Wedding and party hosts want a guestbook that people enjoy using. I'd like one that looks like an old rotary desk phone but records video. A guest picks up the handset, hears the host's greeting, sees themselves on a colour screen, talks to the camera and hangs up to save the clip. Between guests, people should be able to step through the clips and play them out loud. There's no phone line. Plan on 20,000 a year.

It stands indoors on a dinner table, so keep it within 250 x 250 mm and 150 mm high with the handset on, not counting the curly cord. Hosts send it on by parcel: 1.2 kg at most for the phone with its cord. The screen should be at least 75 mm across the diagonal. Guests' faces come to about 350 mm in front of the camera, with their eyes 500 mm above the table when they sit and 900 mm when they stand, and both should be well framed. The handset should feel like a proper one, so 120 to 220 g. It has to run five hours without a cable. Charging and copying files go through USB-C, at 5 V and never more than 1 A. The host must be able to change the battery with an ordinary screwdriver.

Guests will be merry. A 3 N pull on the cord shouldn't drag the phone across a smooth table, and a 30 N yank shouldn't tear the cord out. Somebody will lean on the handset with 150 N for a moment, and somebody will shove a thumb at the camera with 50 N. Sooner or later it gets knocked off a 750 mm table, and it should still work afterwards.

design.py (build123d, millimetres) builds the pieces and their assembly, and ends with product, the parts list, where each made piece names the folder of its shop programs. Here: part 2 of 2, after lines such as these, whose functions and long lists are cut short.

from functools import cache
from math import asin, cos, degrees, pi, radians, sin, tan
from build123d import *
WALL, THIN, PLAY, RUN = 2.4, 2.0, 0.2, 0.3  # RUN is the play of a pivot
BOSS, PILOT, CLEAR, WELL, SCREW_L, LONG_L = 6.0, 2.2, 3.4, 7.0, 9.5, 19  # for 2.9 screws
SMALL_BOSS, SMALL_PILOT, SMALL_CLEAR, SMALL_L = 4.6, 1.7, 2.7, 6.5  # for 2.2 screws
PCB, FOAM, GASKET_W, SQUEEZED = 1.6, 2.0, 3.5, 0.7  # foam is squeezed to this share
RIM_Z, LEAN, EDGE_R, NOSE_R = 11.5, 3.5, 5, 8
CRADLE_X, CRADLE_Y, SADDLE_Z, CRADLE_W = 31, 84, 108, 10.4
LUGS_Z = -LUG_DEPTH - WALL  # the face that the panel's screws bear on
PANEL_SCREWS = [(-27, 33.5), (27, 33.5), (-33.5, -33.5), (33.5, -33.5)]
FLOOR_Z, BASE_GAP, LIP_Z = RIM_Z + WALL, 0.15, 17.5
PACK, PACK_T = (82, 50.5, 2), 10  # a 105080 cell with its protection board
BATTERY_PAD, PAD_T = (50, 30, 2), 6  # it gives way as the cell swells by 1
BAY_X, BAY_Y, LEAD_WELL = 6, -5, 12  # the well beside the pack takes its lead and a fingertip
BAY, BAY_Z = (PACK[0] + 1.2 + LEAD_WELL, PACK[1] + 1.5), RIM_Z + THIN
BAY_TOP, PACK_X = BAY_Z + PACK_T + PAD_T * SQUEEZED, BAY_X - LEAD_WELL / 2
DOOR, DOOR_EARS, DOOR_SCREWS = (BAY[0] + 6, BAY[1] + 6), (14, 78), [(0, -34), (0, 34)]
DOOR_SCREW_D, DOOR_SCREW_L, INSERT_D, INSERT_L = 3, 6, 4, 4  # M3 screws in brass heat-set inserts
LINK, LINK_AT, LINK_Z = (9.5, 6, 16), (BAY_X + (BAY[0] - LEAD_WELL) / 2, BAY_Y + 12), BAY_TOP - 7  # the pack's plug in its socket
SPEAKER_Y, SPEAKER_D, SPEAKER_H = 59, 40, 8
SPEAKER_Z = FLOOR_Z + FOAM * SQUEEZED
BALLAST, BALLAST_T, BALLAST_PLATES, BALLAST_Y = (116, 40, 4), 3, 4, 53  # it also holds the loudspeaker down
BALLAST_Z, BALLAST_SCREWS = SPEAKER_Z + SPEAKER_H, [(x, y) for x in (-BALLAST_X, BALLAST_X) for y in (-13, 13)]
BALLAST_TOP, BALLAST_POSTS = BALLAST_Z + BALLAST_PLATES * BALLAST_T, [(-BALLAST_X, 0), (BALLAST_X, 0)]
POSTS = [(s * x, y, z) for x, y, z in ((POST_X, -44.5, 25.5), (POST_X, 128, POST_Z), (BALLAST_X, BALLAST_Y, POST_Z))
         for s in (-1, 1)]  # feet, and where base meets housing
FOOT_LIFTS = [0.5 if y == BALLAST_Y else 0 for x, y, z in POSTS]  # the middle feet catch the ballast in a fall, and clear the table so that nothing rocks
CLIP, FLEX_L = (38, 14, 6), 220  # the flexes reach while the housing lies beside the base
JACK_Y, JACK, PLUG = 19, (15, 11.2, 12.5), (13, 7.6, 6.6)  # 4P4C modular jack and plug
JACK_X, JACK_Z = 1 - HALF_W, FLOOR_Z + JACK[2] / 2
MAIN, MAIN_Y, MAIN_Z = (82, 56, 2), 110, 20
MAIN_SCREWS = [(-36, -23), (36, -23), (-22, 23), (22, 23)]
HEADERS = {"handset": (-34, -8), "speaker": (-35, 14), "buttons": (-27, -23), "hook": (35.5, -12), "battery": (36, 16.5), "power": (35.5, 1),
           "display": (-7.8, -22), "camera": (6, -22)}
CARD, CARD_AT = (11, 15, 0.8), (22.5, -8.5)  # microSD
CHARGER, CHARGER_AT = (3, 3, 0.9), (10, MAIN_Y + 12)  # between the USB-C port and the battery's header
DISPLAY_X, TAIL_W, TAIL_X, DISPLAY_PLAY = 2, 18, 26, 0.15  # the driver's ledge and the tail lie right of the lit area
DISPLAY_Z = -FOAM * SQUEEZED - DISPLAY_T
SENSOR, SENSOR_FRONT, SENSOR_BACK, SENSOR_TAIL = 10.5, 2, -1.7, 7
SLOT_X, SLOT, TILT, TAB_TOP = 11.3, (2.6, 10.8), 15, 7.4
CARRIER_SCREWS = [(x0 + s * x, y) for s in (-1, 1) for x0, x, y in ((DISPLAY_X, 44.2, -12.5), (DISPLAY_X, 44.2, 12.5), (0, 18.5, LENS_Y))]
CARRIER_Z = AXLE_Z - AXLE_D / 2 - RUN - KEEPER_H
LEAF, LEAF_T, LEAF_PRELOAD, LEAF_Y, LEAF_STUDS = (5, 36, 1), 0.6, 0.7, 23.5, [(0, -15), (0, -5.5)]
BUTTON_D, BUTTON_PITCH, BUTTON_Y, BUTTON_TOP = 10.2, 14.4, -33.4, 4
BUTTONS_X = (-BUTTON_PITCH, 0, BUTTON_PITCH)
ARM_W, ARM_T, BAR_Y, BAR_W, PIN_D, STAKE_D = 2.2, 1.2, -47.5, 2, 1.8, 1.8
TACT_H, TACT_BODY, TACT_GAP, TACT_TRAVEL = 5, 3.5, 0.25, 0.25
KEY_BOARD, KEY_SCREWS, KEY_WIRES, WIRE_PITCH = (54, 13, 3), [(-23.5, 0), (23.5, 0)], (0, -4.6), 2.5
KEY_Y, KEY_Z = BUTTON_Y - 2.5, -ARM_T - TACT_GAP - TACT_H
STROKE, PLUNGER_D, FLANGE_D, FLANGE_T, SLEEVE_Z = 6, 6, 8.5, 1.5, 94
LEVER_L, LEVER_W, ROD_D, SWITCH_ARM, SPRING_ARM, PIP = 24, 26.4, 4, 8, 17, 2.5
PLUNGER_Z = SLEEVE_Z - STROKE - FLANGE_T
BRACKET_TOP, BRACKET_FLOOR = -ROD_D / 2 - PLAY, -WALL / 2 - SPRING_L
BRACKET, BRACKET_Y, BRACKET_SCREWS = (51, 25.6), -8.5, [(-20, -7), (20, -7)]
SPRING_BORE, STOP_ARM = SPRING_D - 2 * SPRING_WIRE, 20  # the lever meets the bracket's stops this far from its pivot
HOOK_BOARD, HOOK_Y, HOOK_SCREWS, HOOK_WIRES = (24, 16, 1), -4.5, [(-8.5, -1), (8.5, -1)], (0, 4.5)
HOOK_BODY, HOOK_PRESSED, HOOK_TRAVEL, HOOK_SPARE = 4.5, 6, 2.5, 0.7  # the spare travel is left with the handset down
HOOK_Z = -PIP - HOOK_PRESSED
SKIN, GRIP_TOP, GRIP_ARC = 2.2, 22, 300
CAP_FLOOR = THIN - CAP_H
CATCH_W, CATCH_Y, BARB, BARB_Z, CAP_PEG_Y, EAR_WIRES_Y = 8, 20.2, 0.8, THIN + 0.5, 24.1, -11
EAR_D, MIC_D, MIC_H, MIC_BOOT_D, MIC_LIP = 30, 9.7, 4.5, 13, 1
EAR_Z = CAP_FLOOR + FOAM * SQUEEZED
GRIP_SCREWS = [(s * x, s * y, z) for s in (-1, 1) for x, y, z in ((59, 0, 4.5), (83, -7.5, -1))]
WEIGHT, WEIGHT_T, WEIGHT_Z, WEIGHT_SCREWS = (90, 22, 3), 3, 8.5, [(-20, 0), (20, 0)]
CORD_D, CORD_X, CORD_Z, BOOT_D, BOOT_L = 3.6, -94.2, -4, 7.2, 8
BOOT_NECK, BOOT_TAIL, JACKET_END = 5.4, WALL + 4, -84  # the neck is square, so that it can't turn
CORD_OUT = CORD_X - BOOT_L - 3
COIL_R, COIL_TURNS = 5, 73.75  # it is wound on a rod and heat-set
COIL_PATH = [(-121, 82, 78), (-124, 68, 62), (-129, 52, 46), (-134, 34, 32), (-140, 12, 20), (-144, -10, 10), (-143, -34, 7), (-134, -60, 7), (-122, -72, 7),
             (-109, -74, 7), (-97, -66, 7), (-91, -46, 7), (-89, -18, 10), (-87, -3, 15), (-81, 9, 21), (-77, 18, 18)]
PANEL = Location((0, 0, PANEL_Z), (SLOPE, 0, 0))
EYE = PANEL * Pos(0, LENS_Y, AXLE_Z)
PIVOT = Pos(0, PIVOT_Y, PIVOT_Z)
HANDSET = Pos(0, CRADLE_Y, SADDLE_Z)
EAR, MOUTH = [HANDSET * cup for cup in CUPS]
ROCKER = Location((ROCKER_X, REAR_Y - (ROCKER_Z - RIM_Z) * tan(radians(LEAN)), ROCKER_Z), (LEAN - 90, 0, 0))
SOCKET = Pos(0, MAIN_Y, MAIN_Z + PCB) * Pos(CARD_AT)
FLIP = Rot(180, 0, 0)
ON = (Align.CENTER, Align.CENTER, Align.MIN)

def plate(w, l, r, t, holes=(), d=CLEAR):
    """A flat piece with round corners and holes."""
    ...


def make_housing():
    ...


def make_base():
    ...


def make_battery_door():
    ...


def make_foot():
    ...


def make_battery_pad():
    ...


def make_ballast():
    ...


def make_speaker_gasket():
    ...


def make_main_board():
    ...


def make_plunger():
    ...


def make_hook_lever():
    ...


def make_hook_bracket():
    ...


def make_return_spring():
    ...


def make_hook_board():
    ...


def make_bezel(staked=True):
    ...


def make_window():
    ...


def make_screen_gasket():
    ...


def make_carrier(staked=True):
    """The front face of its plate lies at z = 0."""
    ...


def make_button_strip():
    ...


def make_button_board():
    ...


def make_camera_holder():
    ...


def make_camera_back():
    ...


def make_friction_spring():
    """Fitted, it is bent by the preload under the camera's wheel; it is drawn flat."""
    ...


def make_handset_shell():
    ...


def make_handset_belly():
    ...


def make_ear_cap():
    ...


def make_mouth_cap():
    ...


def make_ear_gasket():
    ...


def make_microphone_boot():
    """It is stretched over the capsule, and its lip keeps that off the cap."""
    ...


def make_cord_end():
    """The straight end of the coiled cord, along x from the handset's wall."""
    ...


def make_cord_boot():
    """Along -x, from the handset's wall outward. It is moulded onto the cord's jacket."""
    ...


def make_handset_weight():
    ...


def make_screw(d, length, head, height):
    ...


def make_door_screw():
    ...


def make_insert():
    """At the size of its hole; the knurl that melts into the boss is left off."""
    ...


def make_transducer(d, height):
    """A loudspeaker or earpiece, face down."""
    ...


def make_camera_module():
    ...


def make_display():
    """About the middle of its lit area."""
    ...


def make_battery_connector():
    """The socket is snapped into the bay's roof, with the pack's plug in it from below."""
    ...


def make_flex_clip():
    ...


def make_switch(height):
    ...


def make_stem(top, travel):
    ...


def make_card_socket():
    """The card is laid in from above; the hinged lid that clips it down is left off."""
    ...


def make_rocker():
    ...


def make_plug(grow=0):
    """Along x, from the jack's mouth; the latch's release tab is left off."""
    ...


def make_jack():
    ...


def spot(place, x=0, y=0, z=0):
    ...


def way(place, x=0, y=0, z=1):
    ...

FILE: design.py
def coiled_cord():
    """From inside the handset to the plug, in quarter turns round the coil's path. Both tails leave the coil on its tangent, in wide arcs."""
    path = Edge.make_spline([Vector(p) for p in COIL_PATH])
    steps = round(4 * COIL_TURNS)
    through = [["handset", spot(HANDSET, x, 0, CORD_Z), [-1, 0, 0]] for x in (JACKET_END, CORD_OUT)]
    out = Vector(-1, 0, 0)
    for k in range(steps + 1):
        along = path % (k / steps)
        out = (out - along * out.dot(along)).normalized()
        ahead = along.cross(out) + along * (path.length / (2 * pi * COIL_R * COIL_TURNS))
        through.append(["frame", list(path @ (k / steps) + out * COIL_R), list(ahead.normalized())])
        out = along.cross(out)
    through.append(["frame", [JACK_X - 3, JACK_Y, JACK_Z], [1, 0, 0]])  # the coil ends short of the wall, so that its tail meets the plug in line
    return {"d": CORD_D, "finish": "black rubber", "through": through}


def harness(cores, pitch, *through, d=1):
    """Cores side by side through (body, point, direction); they lie along x, or along a fourth entry."""
    colours = ["red plastic", "black plastic", "yellow plastic", "green plastic"]
    return [{"d": d, "finish": colours[k], "through": [[body, list(Vector(p) + Vector(*across or (1, 0, 0)) * (k - (cores - 1) / 2) * pitch), to] for body, p, to, *across in through]}
            for k in range(cores)]


def clipped(x, name):
    """From the slack loop over the battery bay, through the clip and behind the ballast to a header."""
    return [*[("frame", [x, y, BALLAST_TOP + CLIP[2] / 2], [0, 1, 0]) for y in (BALLAST_Y - CLIP[1], BALLAST_Y + BALLAST[1] / 2)], header(name)]


def header(name):
    x, y = HEADERS[name]
    return "frame", [x, MAIN_Y + y, MAIN_Z + PCB], [0, 0, -1]


def copies(name, first, last):
    return [f"{name}-{k}" for k in range(first, last + 1)]


if __name__ == "__main__":
    screw, small_screw = make_screw(2.9, SCREW_L, 5.5, 2.4), make_screw(2.2, SMALL_L, 4.2, 1.8)
    long_screw, ballast = make_screw(2.9, LONG_L, 5.5, 2.4), make_ballast()
    foot, plunger, tact, tact_stem = make_foot(), make_plunger(), make_switch(TACT_BODY), make_stem(TACT_H, TACT_TRAVEL)
    assembly = Compound(children=[
        make_housing(),  # Housing-1
        make_base(),  # Base-1
        *[Pos(x, y, z - WALL) * FLIP * screw for x, y, z in POSTS],  # Screw
        *[Pos(x, y, lift) * foot for (x, y, z), lift in zip(POSTS, FOOT_LIFTS)],  # Foot
        Pos(PACK_X, BAY_Y, BAY_Z) * plate(*PACK, PACK_T),  # Battery-1
        Pos(*LINK_AT, BAY_TOP) * make_battery_connector(),  # Battery connector-1
        Pos(PACK_X, BAY_Y, BAY_TOP - PAD_T) * make_battery_pad(),  # Battery pad-1
        Pos(BAY_X, BAY_Y, RIM_Z) * make_battery_door(),  # Battery door-1
        *[Pos(BAY_X + x, BAY_Y + y, BAY_Z) * FLIP * make_insert() for x, y in DOOR_SCREWS],  # Insert
        *[Pos(BAY_X + x, BAY_Y + y, RIM_Z) * FLIP * make_door_screw() for x, y in DOOR_SCREWS],  # Door screw
        Pos(0, SPEAKER_Y, FLOOR_Z) * make_speaker_gasket(),  # Speaker gasket-1
        Pos(0, SPEAKER_Y, SPEAKER_Z) * make_transducer(SPEAKER_D, SPEAKER_H),  # Loudspeaker-1
        *[Pos(0, BALLAST_Y, BALLAST_Z + k * BALLAST_T) * ballast for k in range(BALLAST_PLATES)],  # Ballast
        *[Pos(x, BALLAST_Y + y, BALLAST_TOP) * long_screw for x, y in BALLAST_SCREWS],  # Long screw
        Pos(0, BALLAST_Y, BALLAST_TOP) * make_flex_clip(),  # Flex clip-1
        Pos(0, MAIN_Y, MAIN_Z) * make_main_board(),  # Main board-1
        SOCKET * make_card_socket(),  # Card socket-1
        SOCKET * Pos(0, -1, 0.6) * plate(*CARD, 1),  # Memory card-1
        Pos(*CHARGER_AT, MAIN_Z + PCB) * Box(*CHARGER, align=ON),  # Charger chip-1
        *[Pos(x, MAIN_Y + y, MAIN_Z + PCB) * small_screw for x, y in MAIN_SCREWS],  # Small screw
        Pos(JACK_X, JACK_Y, JACK_Z) * make_jack(),  # Handset jack-1
        Pos(JACK_X, JACK_Y, JACK_Z) * make_plug(),  # Cord plug-1
        ROCKER * make_rocker(),  # Power switch-1
        PANEL * make_bezel(),  # Bezel-1
        *[PANEL * Pos(x, y, LUGS_Z) * FLIP * screw for x, y in PANEL_SCREWS],  # Screw
        PANEL * make_window(),  # Window-1
        PANEL * Pos(0, 0, -FOAM) * make_screen_gasket(),  # Screen gasket-1
        PANEL * Pos(0, 0, DISPLAY_Z) * make_display(),  # Display-1
        PANEL * Pos(0, 0, CARRIER_Z) * make_carrier(),  # Carrier-1
        *[PANEL * Pos(x, y, CARRIER_Z - THIN) * FLIP * small_screw for x, y in CARRIER_SCREWS],  # Small screw
        EYE * make_camera_holder(),  # Camera holder-1
        EYE * make_camera_module(),  # Camera module-1
        EYE * make_camera_back(),  # Camera back-1
        PANEL * Pos(SLOT_X, LEAF_Y, CARRIER_Z - THIN - LEAF_T) * make_friction_spring(),  # Friction spring-1
        PANEL * make_button_strip(),  # Button strip-1
        PANEL * Pos(0, KEY_Y, KEY_Z - PCB) * make_button_board(),  # Button board-1
        *[PANEL * Pos(x, BUTTON_Y, KEY_Z) * tact for x in BUTTONS_X],  # Tactile switch
        *[PANEL * Pos(x, BUTTON_Y, KEY_Z) * tact_stem for x in BUTTONS_X],  # Tactile switch stem
        *[PANEL * Pos(x, KEY_Y + y, KEY_Z - PCB) * FLIP * small_screw for x, y in KEY_SCREWS],  # Small screw
        *[Pos(x, CRADLE_Y, PLUNGER_Z) * plunger for x in (-CRADLE_X, CRADLE_X)],  # Plunger
        PIVOT * make_hook_lever(),  # Hook lever-1
        PIVOT * Pos(0, -SPRING_ARM, BRACKET_FLOOR) * make_return_spring(),  # Return spring-1

        PIVOT * make_hook_bracket(),  # Hook bracket-1

        *[PIVOT * Pos(x, y, BRACKET_TOP - THIN) * FLIP * screw for x, y in BRACKET_SCREWS],  # Screw
        PIVOT * Pos(0, HOOK_Y, HOOK_Z - PCB) * make_hook_board(),  # Hook board-1
        PIVOT * Pos(0, -SWITCH_ARM, HOOK_Z) * make_switch(HOOK_BODY),  # Hook switch-1
        PIVOT * Pos(0, -SWITCH_ARM, HOOK_Z) * make_stem(HOOK_PRESSED, HOOK_SPARE),  # Hook switch stem-1
        *[PIVOT * Pos(x, HOOK_Y + y, HOOK_Z) * small_screw for x, y in HOOK_SCREWS],  # Small screw
        HANDSET * make_handset_shell(),  # Handset shell-1
        HANDSET * Pos(0, 0, WEIGHT_Z) * make_handset_weight(),  # Handset weight-1
        *[HANDSET * Pos(x, y, WEIGHT_Z) * FLIP * screw for x, y in WEIGHT_SCREWS],  # Screw
        HANDSET * make_handset_belly(),  # Handset belly-1
        *[HANDSET * Pos(x, y, z - WALL) * FLIP * screw for x, y, z in GRIP_SCREWS],  # Screw
        HANDSET * Pos(CORD_X, 0, CORD_Z) * make_cord_boot(),  # Cord boot-1
        HANDSET * Pos(CORD_X, 0, CORD_Z) * make_cord_end(),  # Cord end-1
        EAR * make_ear_cap(),  # Ear cap-1
        EAR * Pos(0, 0, CAP_FLOOR) * make_ear_gasket(),  # Ear gasket-1
        EAR * Pos(0, 0, EAR_Z) * make_transducer(EAR_D, -EAR_Z),  # Earpiece-1
        MOUTH * make_mouth_cap(),  # Mouth cap-1
        MOUTH * Pos(0, 0, CAP_FLOOR) * make_microphone_boot(),  # Microphone boot-1
        MOUTH * Pos(0, 0, CAP_FLOOR + MIC_LIP) * Cylinder(MIC_D / 2, MIC_H, align=ON),  # Microphone-1
    ])

    def made(name, material, finish, **more):
        return {name: {"folder": name.lower().replace(" ", "_"), "material": material, "finish": finish, **more}}

    def bought(name, what, finish, grams):
        return {name: {"bought": what, "finish": finish, "grams": grams}}

    BLACK = "#211c1c plastic"
    TACTILE, DETECTOR = "tactile switch 6 x 6 x 5, 1.6 N, 12 V 50 mA", "momentary detector switch 6 x 6, 2.5 mm travel, 0.35 N, 12 V 50 mA"
    UP, DOWN, OUT, IN = [0, 0, 1], [0, 0, -1], way(PANEL), way(PANEL, z=-1)
    KEYS = ["previous", "play", "next"]
    KEY_ANGLE = degrees((TACT_GAP + TACT_TRAVEL) / (BUTTON_Y + PIN_D / 2 - BAR_Y - BAR_W / 2))
    OVERTRAVEL = (-BRACKET_TOP - WALL / 2) * LEVER_L / STOP_ARM  # of a plunger under the saddle, until the lever meets its stops
    LEVER_DOWN, LEVER_UP = [degrees(asin(rise / LEVER_L)) for rise in (-OVERTRAVEL, STROKE)]
    cord_end = ("handset", spot(HANDSET, JACKET_END, 0, CORD_Z), [1, 0, 0])

    product = {
        "name": "Retro video guestbook desk phone",
        "yearly": 20000,
        "pieces": {
            **made("Housing", "ABS", BLACK),
            **made("Base", "ABS V0", BLACK),  # with the door, the lithium pack's fire enclosure
            **made("Foot", "rubber NR", "black rubber"),
            **made("Battery door", "ABS V0", BLACK),
            **made("Battery pad", "foam", "black foam"),
            **made("Speaker gasket", "foam", "black foam"),
            **made("Ballast", "galvanised steel DX51D", "zinc steel"),
            **made("Main board", "FR4", "green plastic"),
            **made("Bezel", "ABS", "#dcd5d6 paint", set=True),
            **made("Window", "acrylic", "clear"),
            **made("Screen gasket", "foam", "black foam"),
            **made("Carrier", "ABS", BLACK, set=True),
            **made("Camera holder", "ABS", BLACK),
            **made("Camera back", "ABS", BLACK),
            **made("Friction spring", "stainless spring steel 301", "steel", flexible=True),
            **made("Button strip", "ABS", "chrome"),
            **made("Button board", "FR4", "green plastic"),
            **made("Plunger", "acetal (POM)", BLACK),
            **made("Hook lever", "acetal (POM)", "white plastic"),
            **made("Return spring", "spring steel", "steel"),
            **made("Hook bracket", "ABS", BLACK),
            **made("Hook board", "FR4", "green plastic"),
            **made("Handset shell", "ABS", BLACK),
            **made("Handset belly", "ABS", BLACK),
            **made("Handset weight", "galvanised steel DX51D", "zinc steel"),
            **made("Cord boot", "TPE", "black rubber"),
            **made("Ear cap", "ABS", BLACK),
            **made("Mouth cap", "ABS", BLACK),
            **made("Ear gasket", "foam", "black foam"),
            **made("Microphone boot", "rubber EPDM", "black rubber"),
            "Screw": {"bought": "TAPPING 2.9x9.5"},
            "Long screw": {"bought": "TAPPING 2.9x19"},
            "Small screw": {"bought": "TAPPING 2.2x6.5"},
            "Door screw": {"bought": f"ISO7045 M{DOOR_SCREW_D}x{DOOR_SCREW_L}"},
            "Insert": {"bought": f"INSERT M{DOOR_SCREW_D}x{INSERT_L}"},
            **bought("Battery", "lithium polymer pack 105080, 3.7 V 5000 mAh, with protection circuit, thermistor and plug", "aluminium", 90),
            **bought("Battery connector", "three-pole snap-in panel connector, 2 mm pitch, 2 A", "white plastic", 1),
            **bought("Card socket", "microSD socket with a spring clip lid", "steel", 0.5),
            **bought("Memory card", "microSD card 32 GB", "black plastic", 0.3),
            **bought("Charger chip", "power-path charger chip for one lithium cell, 3 x 3, 5 V, input limit set by a resistor to 0.9 A at most", "black plastic", 0.03),
            **bought("Loudspeaker", "loudspeaker 40 mm, 8 ohm 1 W", "zinc steel", 14),
            **bought("Handset jack", "4P4C modular jack with leads", "black plastic", 3),
            **bought("Cord plug", "4P4C modular plug for round cord, on a coiled four-core cord", "black plastic", 1),
            **bought("Cord end", "straight end of the coiled four-core cord, PVC jacket", "black rubber", 0.4),
            **bought("Flex clip", "self-adhesive nylon flat cable clip", "white plastic", 2),
            **bought("Power switch", "snap-in momentary rocker switch 21 x 15, 3 A", "black plastic", 4),
            **bought("Display", f"3.5 inch colour LCD module, 3.3 V, backlight 19 V 20 mA, flex tail ordered {FLEX_L} long", "#7d8c94 plastic", 25),
            **bought("Camera module", f"1080p fixed-focus MIPI camera module, 2.8, 1.8 and 1.5 V, 0.2 W, flex tail ordered {FLEX_L} long", "#4d4448 plastic", 2),
            **bought("Tactile switch", TACTILE, "black plastic", 0.2),
            **bought("Tactile switch stem", TACTILE, "black plastic", 0.05),
            **bought("Hook switch", DETECTOR, "black plastic", 0.3),
            **bought("Hook switch stem", DETECTOR, "white plastic", 0.05),
            **bought("Earpiece", "dynamic receiver speaker 30 mm, 32 ohm 50 mW", "zinc steel", 12),
            **bought("Microphone", "electret microphone capsule 9.7 x 4.5, 2 V", "aluminium", 1),
        },
        "bodies": {
            "frame": ["Housing-1"],
            "handset": ["Handset shell-1", "Handset belly-1", "Handset weight-1", "Cord boot-1", "Cord end-1", "Ear cap-1", "Ear gasket-1", "Earpiece-1",
                        "Mouth cap-1", "Microphone boot-1", "Microphone-1", *copies("Screw", 13, 18)],
            "camera": ["Camera holder-1", "Camera module-1", "Camera back-1"],
            "lever": ["Hook lever-1"],
            "hook stem": ["Hook switch stem-1"],
            **{f"plunger {k}": [f"Plunger-{k}"] for k in (1, 2)},
            **{f"{key} stem": [f"Tactile switch stem-{k}"] for k, key in enumerate(KEYS, 1)},
        },
        "joins": [
            *[[name, "Base-1", "press"] for name in copies("Foot", 1, 6)],
            *[[name, "Button board-1", "solder"] for name in copies("Tactile switch", 1, 3)],
            ["Hook switch-1", "Hook board-1", "solder"],
            ["Card socket-1", "Main board-1", "solder"],
            ["Memory card-1", "Card socket-1", "clamp"],
            ["Charger chip-1", "Main board-1", "solder"],
            *[[name, "Base-1", "press"] for name in copies("Insert", 1, 2)],  # pressed in hot, flush with the door's seat
            ["Battery pad-1", "Base-1", "glue"],
            ["Battery connector-1", "Base-1", "snap"],
            ["Flex clip-1", f"Ballast-{BALLAST_PLATES}", "glue"],
            ["Window-1", "Bezel-1", "glue"],
            ["Screen gasket-1", "Window-1", "glue"],
            ["Display-1", "Carrier-1", "glue"],
            ["Return spring-1", "Hook bracket-1", "press"],
            ["Carrier-1", "Friction spring-1", "stake"],
            ["Camera back-1", "Camera holder-1", "glue"],
            ["Bezel-1", "Button strip-1", "stake"],
            ["Power switch-1", "Housing-1", "snap"],
            ["Cord plug-1", "Handset jack-1", "snap"],
            ["Cord boot-1", "Cord end-1", "overmould"],
            ["Ear cap-1", "Handset belly-1", "snap"],
            ["Mouth cap-1", "Handset belly-1", "snap"],
        ],
        "joints": [
            {"name": "lift", "type": "slide", "on": "frame", "moves": "handset", "at": spot(HANDSET), "axis": UP,
             "range": [0, 40], "loose": True},  # clear of the horns it is free, as far as the cord reaches
            *[{"name": f"plunger {k}", "type": "slide", "on": "frame", "moves": f"plunger {k}", "at": [x, CRADLE_Y, SLEEVE_Z], "axis": UP, "range": [-OVERTRAVEL, STROKE]}
              for k, x in ((1, -CRADLE_X), (2, CRADLE_X))],
            {"name": "lever", "type": "hinge", "on": "frame", "moves": "lever", "at": spot(PIVOT), "axis": [-1, 0, 0], "range": [LEVER_DOWN, LEVER_UP]},
            {"name": "hook switch", "type": "slide", "on": "frame", "moves": "hook stem", "at": spot(PIVOT, 0, -SWITCH_ARM, HOOK_Z), "axis": UP,
             "range": [-HOOK_SPARE, HOOK_TRAVEL - HOOK_SPARE]},
            {"name": "tilt", "type": "hinge", "on": "frame", "moves": "camera", "at": spot(EYE), "axis": [1, 0, 0], "range": [-TILT, TILT],
             "holds_by": ["Friction spring-1", "Camera holder-1"]},
            *[{"name": f"{key} switch", "type": "slide", "on": "frame", "moves": f"{key} stem", "at": spot(PANEL, x, BUTTON_Y, KEY_Z), "axis": IN, "range": [0, TACT_TRAVEL]}
              for key, x in zip(KEYS, BUTTONS_X)],
        ],
        "limbs": [{"name": key, "of": "Button strip-1", "box": [[x - 5.15, BAR_Y + BAR_W / 2, -2], [x + 5.15, BUTTON_Y + 6, 5]],
                   "at": spot(PANEL, x, BAR_Y + BAR_W / 2, -ARM_T / 2), "axis": [-1, 0, 0], "range": [0, KEY_ANGLE]}  # the arm bends all along
                  for key, x in zip(KEYS, BUTTONS_X)],
        "stops": [
            {"joint": "lift", "at": 0, "between": ["Handset belly-1", "Housing-1"]},
            *[{"joint": f"plunger {k}", "at": STROKE, "between": [f"Plunger-{k}", "Housing-1"]} for k in (1, 2)],
            {"joint": "lever", "at": LEVER_DOWN, "between": ["Hook lever-1", "Hook bracket-1"]},
            *[{"joint": "tilt", "at": end, "between": ["Camera holder-1", "Bezel-1"]} for end in (-TILT, TILT)],
        ],
        "followers": [
            *[{"joint": f"plunger {k}", "between": [f"Plunger-{k}", "Handset belly-1"], "toward": 1} for k in (1, 2)],
            {"joint": "lever", "between": ["Hook lever-1", "Plunger-1"], "toward": 1},
            {"joint": "hook switch", "between": ["Hook switch stem-1", "Hook lever-1"], "toward": 1},
            *[{"joint": f"{key} switch", "between": [f"Tactile switch stem-{k}", key], "toward": -1} for k, key in enumerate(KEYS, 1)],
        ],
        "springs": [{"copy": "Return spring-1", "from": ["frame", spot(PIVOT, 0, -SPRING_ARM, BRACKET_FLOOR)], "to": ["lever", spot(PIVOT, 0, -SPRING_ARM, -WALL / 2)]}],
        "cables": [
            coiled_cord(),  # the whole coil stretches with the handset, not only its straight end
            # Microphone, earpiece, jack, battery, loudspeaker, power switch, hook and buttons, without the slack for plugging them in
            *harness(2, 1, cord_end, *[("handset", spot(MOUTH, z=z), way(MOUTH, z=-1)) for z in (3, CAP_FLOOR + MIC_LIP + MIC_H)], d=0.8),
            *harness(2, 1, cord_end, *[("handset", spot(HANDSET, x, -8, z), [1, 0, 0]) for x, z in ((-64, -1), (-45, 6.5), (45, 6.5))],
                     *[("handset", spot(EAR, 0, EAR_WIRES_Y, z), way(EAR, z=-1)) for z in (3, EAR_Z / 2)], d=0.8),
            *harness(4, 1.2, ("frame", [JACK_X + JACK[0] - 4, JACK_Y, FLOOR_Z + JACK[2] + 2], UP), ("frame", [-54, BALLAST_Y, BALLAST_TOP + 5], [0, 1, 0]), header("handset")),
            *harness(3, 2, ("frame", [PACK_X + PACK[0] / 2, BAY_Y - 12, BAY_Z + 4], [1, 0, 0], 0, 1, 0), ("frame", [LINK_AT[0], BAY_Y + 2, BAY_Z + 2], [0, 1, 0], -1, 0, 0),
                     ("frame", [*LINK_AT, LINK_Z], UP, -1, 0, 0), d=1.4),
            *harness(3, 2, ("frame", [*LINK_AT, LINK_Z + LINK[2]], UP), ("frame", [33, BALLAST_Y, BALLAST_TOP + 12], [0, 1, 0]), header("battery"), d=1.4),
            *harness(2, 2, ("frame", [-14, SPEAKER_Y + 6, SPEAKER_Z + 3.5], [0, 1, 0.2]), ("frame", [-18, BALLAST_Y + BALLAST[1] / 2 + 4, BALLAST_Z], [0, 1, 1]),
                     ("frame", [-24, MAIN_Y, 40], [-0.5, 1, 0]), header("speaker")),
            *harness(2, 7, ("frame", spot(ROCKER, z=-17), way(ROCKER, z=-1)), header("power")),
            *harness(2, WIRE_PITCH, ("frame", spot(PIVOT, 0, HOOK_Y + HOOK_WIRES[1], HOOK_Z - PCB), DOWN), ("frame", spot(PIVOT, 0, 3, BRACKET_FLOOR + 1.5), [0, 1, 0]),
                     ("frame", spot(PIVOT, 0, 6, BRACKET_FLOOR - 4), DOWN), header("hook")),
            *harness(4, WIRE_PITCH, ("frame", spot(PANEL, 0, KEY_Y + KEY_WIRES[1], KEY_Z - PCB), IN), ("frame", [-12, -10, BAY_TOP + 5], [0, 1, 0]), *clipped(-12, "buttons")),
            # The flat flexes of display and camera have 12 and 18 ways
            *harness(4, 1, *[("frame", spot(PANEL, TAIL_X, 0, z), IN) for z in (DISPLAY_Z - 0.3, -10)], ("frame", [16, 26, 54], DOWN), ("frame", [8, 4, 49], [0, -1, 0]),
                     ("frame", [-2, -14, 41], DOWN), *clipped(-2, "display")),
            *harness(4, 1, *[("camera", spot(EYE, 0, -SENSOR / 2 - 0.75, z), IN) for z in (SENSOR_BACK - 3, -8)], ("frame", [4, 62, 64], DOWN), ("frame", [6, 30, 60], [0, -1, -0.3]),
                     ("frame", [7, 0, 43], DOWN), *clipped(7, "camera")),
        ],
        "order": [
            {"group": "ear", "steps": [{"put": ["Ear cap-1"]}, {"put": ["Ear gasket-1"], "from": way(EAR), "travel": 25}, {"put": ["Earpiece-1"], "from": way(EAR), "travel": 25}]},
            {"group": "microphone", "steps": [{"put": ["Microphone boot-1"]}, {"put": ["Microphone-1"], "from": way(MOUTH, z=-1), "travel": 10}]},
            {"group": "mouth", "steps": [{"put": ["Mouth cap-1"]}, {"put": ["@microphone"], "from": way(MOUTH), "travel": 25}]},
            {"group": "cord", "steps": [{"put": ["Cord end-1"]}, {"put": ["Cord boot-1"], "from": [-1, 0, 0], "travel": 20}]},
            {"group": "handset", "steps": [
                {"put": ["Handset shell-1"]},
                {"put": ["Handset weight-1"], "from": DOWN, "travel": 50},
                {"put": copies("Screw", 13, 14), "from": DOWN, "travel": 50},
                {"put": ["@cord"], "from": DOWN, "travel": 50},
                {"put": ["Handset belly-1"], "from": DOWN, "travel": 50},
                {"put": copies("Screw", 15, 18), "from": DOWN, "travel": 50},
                {"put": ["@ear"], "from": way(EAR, z=-1), "travel": 20},
                {"put": ["@mouth"], "from": way(MOUTH, z=-1), "travel": 20}]},
            {"group": "camera", "steps": [{"put": ["Camera holder-1"]}, {"put": ["Camera module-1"], "from": IN, "travel": 15}, {"put": ["Camera back-1"], "from": IN, "travel": 10}]},
            {"group": "carrier", "steps": [{"put": ["Carrier-1"]}, {"put": ["Friction spring-1"], "from": IN, "travel": 10}, {"put": ["Display-1"], "from": OUT, "travel": 10}]},
            {"group": "keys", "steps": [{"put": ["Button board-1"]},
                                        *[{"put": [f"Tactile switch-{k}", f"Tactile switch stem-{k}"], "from": OUT, "travel": 10} for k in (1, 2, 3)]]},
            {"group": "panel", "steps": [
                {"put": ["Bezel-1"]},
                *[{"put": [name], "from": IN, "travel": 25} for name in ("Button strip-1", "Window-1", "Screen gasket-1", "@camera", "@carrier", "@keys")],
                {"put": copies("Small screw", 5, 12), "from": IN, "travel": 15}]},
            {"group": "hook", "steps": [
                {"put": ["Hook board-1"]},
                {"put": ["Hook switch-1", "Hook switch stem-1"], "from": UP, "travel": 10},
                {"put": ["Hook bracket-1"], "from": DOWN, "travel": 20},
                {"put": [*copies("Small screw", 13, 14), "Return spring-1"], "from": UP, "travel": 20}]},
            {"group": "top", "steps": [  # the hook parts go in with the housing upside down
                {"put": ["Housing-1"]},
                {"put": ["@panel"], "from": OUT, "travel": 60},
                {"put": copies("Screw", 7, 10), "from": IN, "travel": 100},
                {"put": copies("Plunger", 1, 2), "from": DOWN, "travel": 110},
                {"put": ["Hook lever-1"], "from": DOWN, "travel": 100},
                {"put": ["@hook"], "from": DOWN, "travel": 100},
                {"put": copies("Screw", 11, 12), "from": DOWN, "travel": 100},
                {"put": ["Power switch-1"], "from": way(ROCKER), "travel": 30}]},
            {"group": "main", "steps": [{"put": ["Main board-1"]}, *[{"put": [name], "from": UP, "travel": 10} for name in ("Charger chip-1", "Card socket-1", "Memory card-1")]]},
            {"put": ["Base-1"]},
            {"put": [*copies("Insert", 1, 2), "Battery connector-1"], "from": DOWN, "travel": 30},
            *[{"put": [name], "from": UP, "travel": 60}
              for name in ("Speaker gasket-1", "Loudspeaker-1", *copies("Ballast", 1, BALLAST_PLATES), "Flex clip-1", "@main", "Handset jack-1")],
            {"put": [*copies("Long screw", 1, 4), *copies("Small screw", 1, 4)], "from": UP, "travel": 60},
            {"put": ["@top"], "from": UP, "travel": 70},
            {"put": copies("Screw", 1, 6), "from": DOWN, "travel": 70},
            {"put": copies("Foot", 1, 6), "from": DOWN, "travel": 15},
            *[{"put": [name], "from": DOWN, "travel": 30} for name in ("Battery pad-1", "Battery-1", "Battery door-1")],
            {"put": copies("Door screw", 1, 2), "from": DOWN, "travel": 25},
            {"put": ["Cord plug-1"], "from": [-1, 0, 0], "travel": 20},
            {"put": ["@handset"], "from": UP, "travel": 60},
        ],
        "show": [
            {"move": {"tilt": TILT}, "seconds": 0.7},
            {"move": {"lift": 40}, "seconds": 1.2},
            {"light": True, "seconds": 1},
            {"move": {"lift": 0}, "seconds": 1.2},
            *[{"move": {key: angle}, "seconds": 0.25} for key in ("next", "play") for angle in (KEY_ANGLE, 0)],
            {"move": {"tilt": 0}, "seconds": 0.7},
        ],
        "spec": {"volts": 5, "watts": 2.4, "run_hours": 5,
                 "loads": [{"on": "Camera holder-1", "newtons": 50, "way": IN, "at": spot(EYE, SLOT_X, 0, TAB_TOP)},  # a thumb
                           {"on": "Handset shell-1", "newtons": 150, "way": DOWN, "at": spot(HANDSET, z=GRIP_TOP)}]},  # a leaning hand
    }
